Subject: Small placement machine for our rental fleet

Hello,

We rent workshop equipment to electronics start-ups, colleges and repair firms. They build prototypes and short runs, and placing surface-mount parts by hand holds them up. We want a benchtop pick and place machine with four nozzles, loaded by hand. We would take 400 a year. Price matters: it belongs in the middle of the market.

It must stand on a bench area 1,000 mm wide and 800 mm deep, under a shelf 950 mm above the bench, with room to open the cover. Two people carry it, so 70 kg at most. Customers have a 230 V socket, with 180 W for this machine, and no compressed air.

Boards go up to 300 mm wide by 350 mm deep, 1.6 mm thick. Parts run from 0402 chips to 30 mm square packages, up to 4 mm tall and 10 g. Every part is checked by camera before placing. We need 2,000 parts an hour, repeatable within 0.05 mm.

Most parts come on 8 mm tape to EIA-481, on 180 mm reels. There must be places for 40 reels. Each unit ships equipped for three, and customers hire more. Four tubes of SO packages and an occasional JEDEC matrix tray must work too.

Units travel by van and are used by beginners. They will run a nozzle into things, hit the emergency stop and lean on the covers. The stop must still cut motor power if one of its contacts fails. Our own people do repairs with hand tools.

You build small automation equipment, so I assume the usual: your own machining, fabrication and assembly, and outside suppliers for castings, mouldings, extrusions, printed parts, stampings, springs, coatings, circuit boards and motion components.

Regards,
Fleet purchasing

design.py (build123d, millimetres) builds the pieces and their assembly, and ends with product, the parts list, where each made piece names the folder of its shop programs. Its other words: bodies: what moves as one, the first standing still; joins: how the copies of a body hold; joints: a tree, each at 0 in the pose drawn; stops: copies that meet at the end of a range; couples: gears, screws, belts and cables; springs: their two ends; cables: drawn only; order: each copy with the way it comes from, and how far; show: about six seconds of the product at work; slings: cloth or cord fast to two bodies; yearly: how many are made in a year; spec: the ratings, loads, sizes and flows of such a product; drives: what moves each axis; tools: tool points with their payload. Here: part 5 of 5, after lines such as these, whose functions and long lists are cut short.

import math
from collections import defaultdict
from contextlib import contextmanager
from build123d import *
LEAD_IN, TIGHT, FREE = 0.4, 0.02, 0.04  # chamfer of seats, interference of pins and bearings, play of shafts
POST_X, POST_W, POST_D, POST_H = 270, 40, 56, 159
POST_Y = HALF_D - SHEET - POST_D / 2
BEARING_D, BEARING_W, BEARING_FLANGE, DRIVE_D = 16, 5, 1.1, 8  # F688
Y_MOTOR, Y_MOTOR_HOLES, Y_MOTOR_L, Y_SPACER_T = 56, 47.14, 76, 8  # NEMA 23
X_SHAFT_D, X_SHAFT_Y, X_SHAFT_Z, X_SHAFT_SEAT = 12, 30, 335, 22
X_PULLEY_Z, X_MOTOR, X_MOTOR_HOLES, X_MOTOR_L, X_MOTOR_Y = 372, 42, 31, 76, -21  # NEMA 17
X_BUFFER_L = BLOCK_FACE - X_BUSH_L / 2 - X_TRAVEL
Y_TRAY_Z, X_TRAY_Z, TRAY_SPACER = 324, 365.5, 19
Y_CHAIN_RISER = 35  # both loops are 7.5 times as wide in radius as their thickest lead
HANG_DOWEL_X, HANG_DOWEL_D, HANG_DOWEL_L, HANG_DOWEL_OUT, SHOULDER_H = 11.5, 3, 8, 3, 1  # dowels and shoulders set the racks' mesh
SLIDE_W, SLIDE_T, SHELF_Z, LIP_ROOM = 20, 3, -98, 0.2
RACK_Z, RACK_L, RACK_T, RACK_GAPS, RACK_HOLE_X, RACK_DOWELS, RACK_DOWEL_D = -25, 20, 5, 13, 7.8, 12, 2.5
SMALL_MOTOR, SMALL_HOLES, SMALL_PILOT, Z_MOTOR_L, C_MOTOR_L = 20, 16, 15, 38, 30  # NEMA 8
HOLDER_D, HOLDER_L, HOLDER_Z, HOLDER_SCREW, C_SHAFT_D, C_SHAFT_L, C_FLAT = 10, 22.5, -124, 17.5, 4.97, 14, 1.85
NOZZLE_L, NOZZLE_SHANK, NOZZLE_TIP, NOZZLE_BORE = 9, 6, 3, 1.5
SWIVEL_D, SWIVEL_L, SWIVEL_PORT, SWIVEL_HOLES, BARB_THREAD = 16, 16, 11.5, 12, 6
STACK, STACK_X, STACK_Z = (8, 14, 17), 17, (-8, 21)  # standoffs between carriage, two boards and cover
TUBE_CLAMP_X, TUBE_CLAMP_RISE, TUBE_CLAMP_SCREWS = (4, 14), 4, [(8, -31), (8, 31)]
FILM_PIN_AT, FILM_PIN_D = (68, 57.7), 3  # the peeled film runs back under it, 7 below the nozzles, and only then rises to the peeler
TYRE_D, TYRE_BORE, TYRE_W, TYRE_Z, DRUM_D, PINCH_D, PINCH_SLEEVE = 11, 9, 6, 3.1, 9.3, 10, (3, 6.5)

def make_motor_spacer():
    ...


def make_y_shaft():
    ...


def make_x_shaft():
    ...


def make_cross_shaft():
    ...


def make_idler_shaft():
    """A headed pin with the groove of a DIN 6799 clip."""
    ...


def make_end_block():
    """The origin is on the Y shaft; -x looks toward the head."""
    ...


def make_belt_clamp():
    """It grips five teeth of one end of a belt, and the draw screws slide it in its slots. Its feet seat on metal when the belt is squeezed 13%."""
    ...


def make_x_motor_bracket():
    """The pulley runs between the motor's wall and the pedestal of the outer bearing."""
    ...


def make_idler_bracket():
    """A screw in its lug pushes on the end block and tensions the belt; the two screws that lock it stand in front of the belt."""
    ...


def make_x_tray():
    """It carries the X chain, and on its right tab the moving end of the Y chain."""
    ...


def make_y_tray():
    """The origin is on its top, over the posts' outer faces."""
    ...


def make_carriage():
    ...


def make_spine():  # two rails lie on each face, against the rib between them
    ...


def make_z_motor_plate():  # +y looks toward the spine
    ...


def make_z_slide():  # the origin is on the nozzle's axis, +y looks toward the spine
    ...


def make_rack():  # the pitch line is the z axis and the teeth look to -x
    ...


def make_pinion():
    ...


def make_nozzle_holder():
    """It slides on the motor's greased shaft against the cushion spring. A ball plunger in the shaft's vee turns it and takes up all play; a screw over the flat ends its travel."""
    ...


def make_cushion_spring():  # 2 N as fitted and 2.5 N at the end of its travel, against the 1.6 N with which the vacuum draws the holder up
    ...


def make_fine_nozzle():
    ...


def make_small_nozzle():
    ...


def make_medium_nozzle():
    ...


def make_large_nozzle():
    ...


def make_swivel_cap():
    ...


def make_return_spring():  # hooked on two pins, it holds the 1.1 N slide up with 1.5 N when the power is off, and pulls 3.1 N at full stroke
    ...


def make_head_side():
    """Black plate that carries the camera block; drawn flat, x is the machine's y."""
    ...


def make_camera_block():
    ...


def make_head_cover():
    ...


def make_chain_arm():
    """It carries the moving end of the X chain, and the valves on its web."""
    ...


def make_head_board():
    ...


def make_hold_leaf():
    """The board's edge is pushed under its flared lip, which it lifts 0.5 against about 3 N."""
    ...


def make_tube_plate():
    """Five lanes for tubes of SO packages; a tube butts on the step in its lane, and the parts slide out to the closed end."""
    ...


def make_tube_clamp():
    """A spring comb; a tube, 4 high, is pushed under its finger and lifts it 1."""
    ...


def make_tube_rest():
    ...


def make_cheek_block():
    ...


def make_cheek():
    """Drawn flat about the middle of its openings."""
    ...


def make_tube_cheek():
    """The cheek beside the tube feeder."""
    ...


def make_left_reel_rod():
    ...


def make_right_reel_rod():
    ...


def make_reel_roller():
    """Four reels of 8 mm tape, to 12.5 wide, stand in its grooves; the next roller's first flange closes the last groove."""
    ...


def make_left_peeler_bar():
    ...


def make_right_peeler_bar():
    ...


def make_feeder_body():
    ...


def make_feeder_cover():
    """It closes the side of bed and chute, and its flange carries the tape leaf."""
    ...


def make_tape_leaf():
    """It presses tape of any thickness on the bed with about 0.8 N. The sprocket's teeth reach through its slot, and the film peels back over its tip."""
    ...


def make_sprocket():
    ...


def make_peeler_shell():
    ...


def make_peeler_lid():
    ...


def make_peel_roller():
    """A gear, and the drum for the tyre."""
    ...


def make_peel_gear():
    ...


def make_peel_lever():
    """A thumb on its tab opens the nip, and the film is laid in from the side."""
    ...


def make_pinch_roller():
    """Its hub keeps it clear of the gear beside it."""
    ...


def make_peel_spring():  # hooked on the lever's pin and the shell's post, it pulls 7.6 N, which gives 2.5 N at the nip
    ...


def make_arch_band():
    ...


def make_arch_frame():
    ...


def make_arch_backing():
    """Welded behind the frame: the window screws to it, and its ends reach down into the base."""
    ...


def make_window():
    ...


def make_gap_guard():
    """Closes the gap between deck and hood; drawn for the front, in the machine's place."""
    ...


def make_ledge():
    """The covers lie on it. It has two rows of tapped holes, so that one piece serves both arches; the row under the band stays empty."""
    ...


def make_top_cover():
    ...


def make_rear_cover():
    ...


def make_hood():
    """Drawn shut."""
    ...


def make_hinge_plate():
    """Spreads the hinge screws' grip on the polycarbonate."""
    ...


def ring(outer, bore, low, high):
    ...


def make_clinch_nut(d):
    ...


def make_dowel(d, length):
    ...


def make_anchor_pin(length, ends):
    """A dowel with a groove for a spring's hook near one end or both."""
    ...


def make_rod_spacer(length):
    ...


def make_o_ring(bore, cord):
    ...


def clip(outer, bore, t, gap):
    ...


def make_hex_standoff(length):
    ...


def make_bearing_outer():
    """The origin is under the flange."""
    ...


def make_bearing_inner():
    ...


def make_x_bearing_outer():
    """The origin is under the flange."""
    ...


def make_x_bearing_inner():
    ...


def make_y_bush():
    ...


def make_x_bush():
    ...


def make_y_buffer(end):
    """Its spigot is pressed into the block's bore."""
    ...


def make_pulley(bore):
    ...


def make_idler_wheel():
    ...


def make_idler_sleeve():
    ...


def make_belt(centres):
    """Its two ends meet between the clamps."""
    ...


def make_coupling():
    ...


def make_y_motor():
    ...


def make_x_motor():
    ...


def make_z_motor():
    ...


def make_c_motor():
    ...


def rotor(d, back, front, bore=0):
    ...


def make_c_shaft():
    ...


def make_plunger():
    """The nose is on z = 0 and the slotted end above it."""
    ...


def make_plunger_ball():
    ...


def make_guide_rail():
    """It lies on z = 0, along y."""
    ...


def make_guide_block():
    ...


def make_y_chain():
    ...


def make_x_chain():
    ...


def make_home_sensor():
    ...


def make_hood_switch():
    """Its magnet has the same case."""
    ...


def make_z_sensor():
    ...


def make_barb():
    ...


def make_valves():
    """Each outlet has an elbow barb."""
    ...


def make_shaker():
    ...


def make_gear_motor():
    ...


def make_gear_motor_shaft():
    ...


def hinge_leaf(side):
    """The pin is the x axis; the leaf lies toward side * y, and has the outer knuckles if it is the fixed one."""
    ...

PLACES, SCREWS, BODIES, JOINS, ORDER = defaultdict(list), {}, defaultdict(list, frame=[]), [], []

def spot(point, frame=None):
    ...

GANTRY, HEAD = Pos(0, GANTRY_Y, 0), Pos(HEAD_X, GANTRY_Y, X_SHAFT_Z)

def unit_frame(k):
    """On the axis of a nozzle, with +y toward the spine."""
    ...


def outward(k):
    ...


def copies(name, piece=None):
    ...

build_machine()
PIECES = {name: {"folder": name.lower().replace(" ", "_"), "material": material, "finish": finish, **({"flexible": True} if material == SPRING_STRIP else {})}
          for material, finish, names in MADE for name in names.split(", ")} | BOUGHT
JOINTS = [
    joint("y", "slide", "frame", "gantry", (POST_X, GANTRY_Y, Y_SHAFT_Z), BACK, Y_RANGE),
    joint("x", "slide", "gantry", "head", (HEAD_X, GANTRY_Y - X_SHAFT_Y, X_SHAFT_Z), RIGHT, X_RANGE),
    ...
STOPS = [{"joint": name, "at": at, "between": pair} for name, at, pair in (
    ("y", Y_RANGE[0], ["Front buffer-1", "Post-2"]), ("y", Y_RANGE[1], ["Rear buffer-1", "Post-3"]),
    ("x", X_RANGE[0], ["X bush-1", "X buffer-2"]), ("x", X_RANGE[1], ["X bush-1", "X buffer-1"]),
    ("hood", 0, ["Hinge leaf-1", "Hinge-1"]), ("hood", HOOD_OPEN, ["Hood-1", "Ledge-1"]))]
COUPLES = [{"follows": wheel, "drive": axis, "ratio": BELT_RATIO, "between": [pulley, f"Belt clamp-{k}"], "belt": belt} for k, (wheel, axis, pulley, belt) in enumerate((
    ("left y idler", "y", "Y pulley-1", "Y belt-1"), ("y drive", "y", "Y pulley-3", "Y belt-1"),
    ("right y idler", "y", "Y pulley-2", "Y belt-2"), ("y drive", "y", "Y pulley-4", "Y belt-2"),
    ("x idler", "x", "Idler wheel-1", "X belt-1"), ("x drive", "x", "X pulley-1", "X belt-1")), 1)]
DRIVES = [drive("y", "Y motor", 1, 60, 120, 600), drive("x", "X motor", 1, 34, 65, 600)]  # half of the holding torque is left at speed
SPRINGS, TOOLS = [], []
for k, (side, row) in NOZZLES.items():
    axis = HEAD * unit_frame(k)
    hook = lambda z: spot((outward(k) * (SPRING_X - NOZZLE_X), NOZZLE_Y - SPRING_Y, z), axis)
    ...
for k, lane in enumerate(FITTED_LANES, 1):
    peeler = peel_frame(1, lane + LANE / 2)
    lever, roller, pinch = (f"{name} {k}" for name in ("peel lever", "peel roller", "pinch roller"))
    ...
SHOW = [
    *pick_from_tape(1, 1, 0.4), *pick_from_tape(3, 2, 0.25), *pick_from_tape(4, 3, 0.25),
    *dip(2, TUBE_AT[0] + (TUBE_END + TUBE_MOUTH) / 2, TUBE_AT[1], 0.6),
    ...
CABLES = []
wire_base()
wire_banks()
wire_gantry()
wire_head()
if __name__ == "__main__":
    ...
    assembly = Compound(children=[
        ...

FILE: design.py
        *copies("Hold leaf", make_hold_leaf()),  # Hold leaf
        *copies("Tube plate", make_tube_plate()),  # Tube plate
        *copies("Shaker", make_shaker()),  # Shaker
        *copies("Clamp spacer", ring(6, 3.2, 0, TUBE_CLAMP_RISE)),  # Clamp spacer
        *copies("Tube clamp", make_tube_clamp()),  # Tube clamp
        *copies("Cheek block", make_cheek_block()),  # Cheek block
        *copies("Cheek", make_cheek()),  # Cheek
        *copies("Tube cheek", make_tube_cheek()),  # Tube cheek
        *copies("Tube rest", make_tube_rest()),  # Tube rest
        *copies("Left reel rod", make_left_reel_rod()),  # Left reel rod
        *copies("Left peeler bar", make_left_peeler_bar()),  # Left peeler bar
        *copies("Rod spacer 3", make_rod_spacer(3)),  # Rod spacer 3
        *copies("Rod spacer 4", make_rod_spacer(4)),  # Rod spacer 4
        *copies("Rod spacer 5", make_rod_spacer(5)),  # Rod spacer 5
        *copies("Rod spacer 17", make_rod_spacer(17)),  # Rod spacer 17
        *copies("Rod spacer 45", make_rod_spacer(45)),  # Rod spacer 45
        *copies("Reel roller", make_reel_roller()),  # Reel roller
        *copies("Right reel rod", make_right_reel_rod()),  # Right reel rod
        *copies("Right peeler bar", make_right_peeler_bar()),  # Right peeler bar
        *copies("Feeder body", make_feeder_body()),  # Feeder body
        *copies("Film pin", make_dowel(FILM_PIN_D, 10)),  # Film pin
        *copies("Gear motor", make_gear_motor()),  # Gear motor
        *copies("Gear motor shaft", make_gear_motor_shaft()),  # Gear motor shaft
        *copies("Sprocket", make_sprocket()),  # Sprocket
        *copies("Feeder cover", make_feeder_cover()),  # Feeder cover
        *copies("Tape leaf", make_tape_leaf()),  # Tape leaf
        *copies("Peeler shell", make_peeler_shell()),  # Peeler shell
        *copies("Peel roller", make_peel_roller()),  # Peel roller
        *copies("Peel tyre", ring(TYRE_D, TYRE_BORE, 0, TYRE_W)),  # Peel tyre
        *copies("Peel lever", make_peel_lever()),  # Peel lever
        *copies("Lever pin", make_anchor_pin(7, 1)),  # Lever pin
        *copies("Pinch sleeve", ring(PINCH_SLEEVE[0], 2.1, 0, PINCH_SLEEVE[1])),  # Pinch sleeve
        *copies("Pinch roller", make_pinch_roller()),  # Pinch roller
        *copies("Peel spring", make_peel_spring()),  # Peel spring
        *copies("Peel gear", make_peel_gear()),  # Peel gear
        *copies("Peeler lid", make_peeler_lid()),  # Peeler lid
        *copies("End block", make_end_block()),  # End block
        *copies("Y bush", make_y_bush()),  # Y bush
        *copies("Y circlip", clip(29.4, 24, 1.2, 8)),  # Y circlip
        *copies("Front buffer", make_y_buffer(-1)),  # Front buffer
        *copies("Rear buffer", make_y_buffer(1)),  # Rear buffer
        *copies("X shaft", make_x_shaft()),  # X shaft
        *copies("X buffer", ring(20, X_SHAFT_D - 0.4, 0, X_BUFFER_L)),  # X buffer
        *copies("Carriage", make_carriage()),  # Carriage
        *copies("Hang dowel", make_dowel(HANG_DOWEL_D, HANG_DOWEL_L)),  # Hang dowel
        *copies("X bush", make_x_bush()),  # X bush
        *copies("X circlip", clip(25.5, 20, 1.2, 3)),  # X circlip
        *copies("Spine", make_spine()),  # Spine
        *copies("Stop pin", make_dowel(3, 20)),  # Stop pin
        *copies("Guide rail", make_guide_rail()),  # Guide rail
        *copies("Guide block", make_guide_block()),  # Guide block
        *copies("Spring pin", make_anchor_pin(18, 2)),  # Spring pin
        *copies("Z slide", make_z_slide()),  # Z slide
        *copies("Rack", make_rack()),  # Rack
        *copies("Rack dowel", make_dowel(RACK_DOWEL_D, RACK_T + SLIDE_T)),  # Rack dowel
        *copies("Slide pin", make_anchor_pin(10, 1)),  # Slide pin
        *copies("C motor", make_c_motor()),  # C motor
        *copies("C motor shaft", make_c_shaft()),  # C motor shaft
        *copies("Swivel cap", make_swivel_cap()),  # Swivel cap
        *copies("Swivel seal", make_o_ring(5, 1.5)),  # Swivel seal
        *copies("Hose barb", make_barb()),  # Hose barb
        *copies("Nozzle holder", make_nozzle_holder()),  # Nozzle holder
        *copies("Ball plunger", make_plunger()),  # Ball plunger
        *copies("Plunger ball", make_plunger_ball()),  # Plunger ball
        *copies("Cushion spring", make_cushion_spring()),  # Cushion spring
        *copies("Fine nozzle", make_fine_nozzle()),  # Fine nozzle
        *copies("Nozzle seal", make_o_ring(2.5, 1)),  # Nozzle seal
        *copies("Return spring", make_return_spring()),  # Return spring
        *copies("Small nozzle", make_small_nozzle()),  # Small nozzle
        *copies("Medium nozzle", make_medium_nozzle()),  # Medium nozzle
        *copies("Large nozzle", make_large_nozzle()),  # Large nozzle
        *copies("Z motor plate", make_z_motor_plate()),  # Z motor plate
        *copies("Z home sensor", make_z_sensor()),  # Z home sensor
        *copies("Z motor", make_z_motor()),  # Z motor
        *copies("Z motor shaft", rotor(4 - FREE / 2, Z_MOTOR_L - 1, 15)),  # Z motor shaft
        *copies("Pinion", make_pinion()),  # Pinion
        *copies("Head side", make_head_side()),  # Head side
        *copies("Camera block", make_camera_block()),  # Camera block
        *copies("Home sensor", make_home_sensor()),  # Home sensor
        *copies("Y shaft", make_y_shaft()),  # Y shaft
        *copies("Bearing outer ring", make_bearing_outer()),  # Bearing outer ring
        *copies("Bearing inner ring", make_bearing_inner()),  # Bearing inner ring
        *copies("Y pulley", make_pulley(DRIVE_D)),  # Y pulley
        *copies("Idler shaft", make_idler_shaft()),  # Idler shaft
        *copies("E-clip", clip(12, 6, 0.7, 5.3)),  # E-clip
        *copies("Motor spacer", make_motor_spacer()),  # Motor spacer
        *copies("Y motor", make_y_motor()),  # Y motor
        *copies("Y motor shaft", rotor(DRIVE_D - FREE / 2, Y_MOTOR_L + 14, 50)),  # Y motor shaft
        *copies("Coupling", make_coupling()),  # Coupling
        *copies("Cross shaft", make_cross_shaft()),  # Cross shaft
        *copies("Y belt", make_belt(2 * POST_Y)),  # Y belt
        *copies("Belt clamp", make_belt_clamp()),  # Belt clamp
        *copies("X motor bracket", make_x_motor_bracket()),  # X motor bracket
        *copies("X bearing outer ring", make_x_bearing_outer()),  # X bearing outer ring
        *copies("X bearing inner ring", make_x_bearing_inner()),  # X bearing inner ring
        *copies("X motor", make_x_motor()),  # X motor
        *copies("X motor shaft", rotor(5 - FREE / 2, X_MOTOR_L - 1, 34)),  # X motor shaft
        *copies("Idler bracket", make_idler_bracket()),  # Idler bracket
        *copies("X pulley", make_pulley(5)),  # X pulley
        *copies("Idler sleeve", make_idler_sleeve()),  # Idler sleeve
        *copies("Idler wheel", make_idler_wheel()),  # Idler wheel
        *copies("X belt", make_belt(2 * POST_X)),  # X belt
        *copies("Y tray", make_y_tray()),  # Y tray
        *copies("Clinch nut M3", make_clinch_nut(3)),  # Clinch nut M3
        *copies("Tray spacer", ring(8, 4.3, 0, TRAY_SPACER)),  # Tray spacer
        *copies("X tray", make_x_tray()),  # X tray
        *copies("Standoff 35", make_hex_standoff(Y_CHAIN_RISER)),  # Standoff 35
        *copies("Y chain", make_y_chain()),  # Y chain

        *copies("X chain", make_x_chain()),  # X chain
        *copies("Chain arm", make_chain_arm()),  # Chain arm
        *copies("Valves", make_valves()),  # Valves
        *copies("Standoff 8", make_hex_standoff(STACK[0])),  # Standoff 8
        *copies("Head board", make_head_board()),  # Head board
        *copies("Standoff 14", make_hex_standoff(STACK[1])),  # Standoff 14
        *copies("Standoff 17", make_hex_standoff(STACK[2])),  # Standoff 17
        *copies("Head cover", make_head_cover()),  # Head cover
        *copies("Arch band", make_arch_band()),  # Arch band
        *copies("Arch frame", make_arch_frame()),  # Arch frame
        *copies("Arch backing", make_arch_backing()),  # Arch backing
        *copies("Ledge", make_ledge()),  # Ledge
        *copies("Window", make_window()),  # Window
        *copies("Gap guard", make_gap_guard()),  # Gap guard
        *copies("Hood switch", make_hood_switch()),  # Hood switch
        *copies("Top cover", make_top_cover()),  # Top cover
        *copies("Hinge", hinge_leaf(1)),  # Hinge
        *copies("Hinge leaf", hinge_leaf(-1)),  # Hinge leaf
        *copies("Rear cover", make_rear_cover()),  # Rear cover
        *copies("Hood", make_hood()),  # Hood
        *copies("Hinge plate", make_hinge_plate()),  # Hinge plate
        *copies("Hood magnet", make_hood_switch()),  # Hood magnet
        *copies("Button screw M3x5"),  # Button screw M3x5
        *copies("Button screw M3x6"),  # Button screw M3x6
        *copies("Button screw M3x8"),  # Button screw M3x8
        *copies("Button screw M3x10"),  # Button screw M3x10
        *copies("Button screw M3x12"),  # Button screw M3x12
        *copies("Button screw M3x25"),  # Button screw M3x25
        *copies("Button screw M3x35"),  # Button screw M3x35
        *copies("Button screw M4x6"),  # Button screw M4x6
        *copies("Button screw M4x8"),  # Button screw M4x8
        *copies("Button screw M4x10"),  # Button screw M4x10
        *copies("Button screw M4x20"),  # Button screw M4x20
        *copies("Button screw M4x30"),  # Button screw M4x30
        *copies("Button screw M5x10"),  # Button screw M5x10
        *copies("Button screw M5x12"),  # Button screw M5x12
        *copies("Cap screw M2x3"),  # Cap screw M2x3
        *copies("Cap screw M2x6"),  # Cap screw M2x6
        *copies("Cap screw M2x20"),  # Cap screw M2x20
        *copies("Cap screw M3x8"),  # Cap screw M3x8
        *copies("Cap screw M3x10"),  # Cap screw M3x10
        *copies("Cap screw M3x12"),  # Cap screw M3x12
        *copies("Cap screw M3x20"),  # Cap screw M3x20
        *copies("Cap screw M3x35"),  # Cap screw M3x35
        *copies("Cap screw M3x40"),  # Cap screw M3x40
        *copies("Cap screw M4x10"),  # Cap screw M4x10
        *copies("Cap screw M4x12"),  # Cap screw M4x12
        *copies("Cap screw M4x16"),  # Cap screw M4x16
        *copies("Cap screw M4x20"),  # Cap screw M4x20
        *copies("Cap screw M5x25"),  # Cap screw M5x25
        *copies("Cap screw M5x30"),  # Cap screw M5x30
        *copies("Cap screw M6x12"),  # Cap screw M6x12
        *copies("Cap screw M6x30"),  # Cap screw M6x30
        *copies("Pan screw M2x5"),  # Pan screw M2x5
        *copies("Pan screw M2x6"),  # Pan screw M2x6
        *copies("Pan screw M2x8"),  # Pan screw M2x8
        *copies("Set screw M2.5x3"),  # Set screw M2.5x3
        *copies("Set screw M4x4"),  # Set screw M4x4
        *copies("Set screw M4x5"),  # Set screw M4x5
        *copies("Set screw M4x6"),  # Set screw M4x6
        *copies("Set screw M5x6"),  # Set screw M5x6
        *copies("Sunk screw M3x10"),  # Sunk screw M3x10
        *copies("Sunk screw M4x16"),  # Sunk screw M4x16
        *copies("Sunk screw M5x20"),  # Sunk screw M5x20
        *copies("Tapping screw 2.2x6"),  # Tapping screw 2.2x6
        *copies("Tapping screw 2.2x6.5"),  # Tapping screw 2.2x6.5
        *copies("Tapping screw 2.9x16"),  # Tapping screw 2.9x16
    ])

product = {
    "name": "Benchtop SMT pick and place machine",
    "yearly": 400,
    "pieces": PIECES,
    "bodies": dict(BODIES),
    "joins": JOINS,
    "joints": JOINTS,
    "stops": STOPS,
    "couples": COUPLES,
    "springs": SPRINGS,
    "slings": [["Y chain-1", "frame", "gantry"], ["X chain-1", "gantry", "head"]],
    "drives": DRIVES,
    "tools": TOOLS,
    "cables": CABLES,
    "order": ORDER,
    "show": SHOW,
    "spec": {"grams": 63000, "volts": 230, "watts": 180, "flows": [{"of": "air", "bar": 0.8, "bore": 1, "in": spot((0, 0, HOLDER_Z - NOZZLE_L + 1), HEAD * unit_frame(1)),
                                                                   "out": spot((outward(1) * (SWIVEL_D / 2 + 6), 0, SHELF_Z + C_MOTOR_L + SWIVEL_PORT), HEAD * unit_frame(1))}]},
}
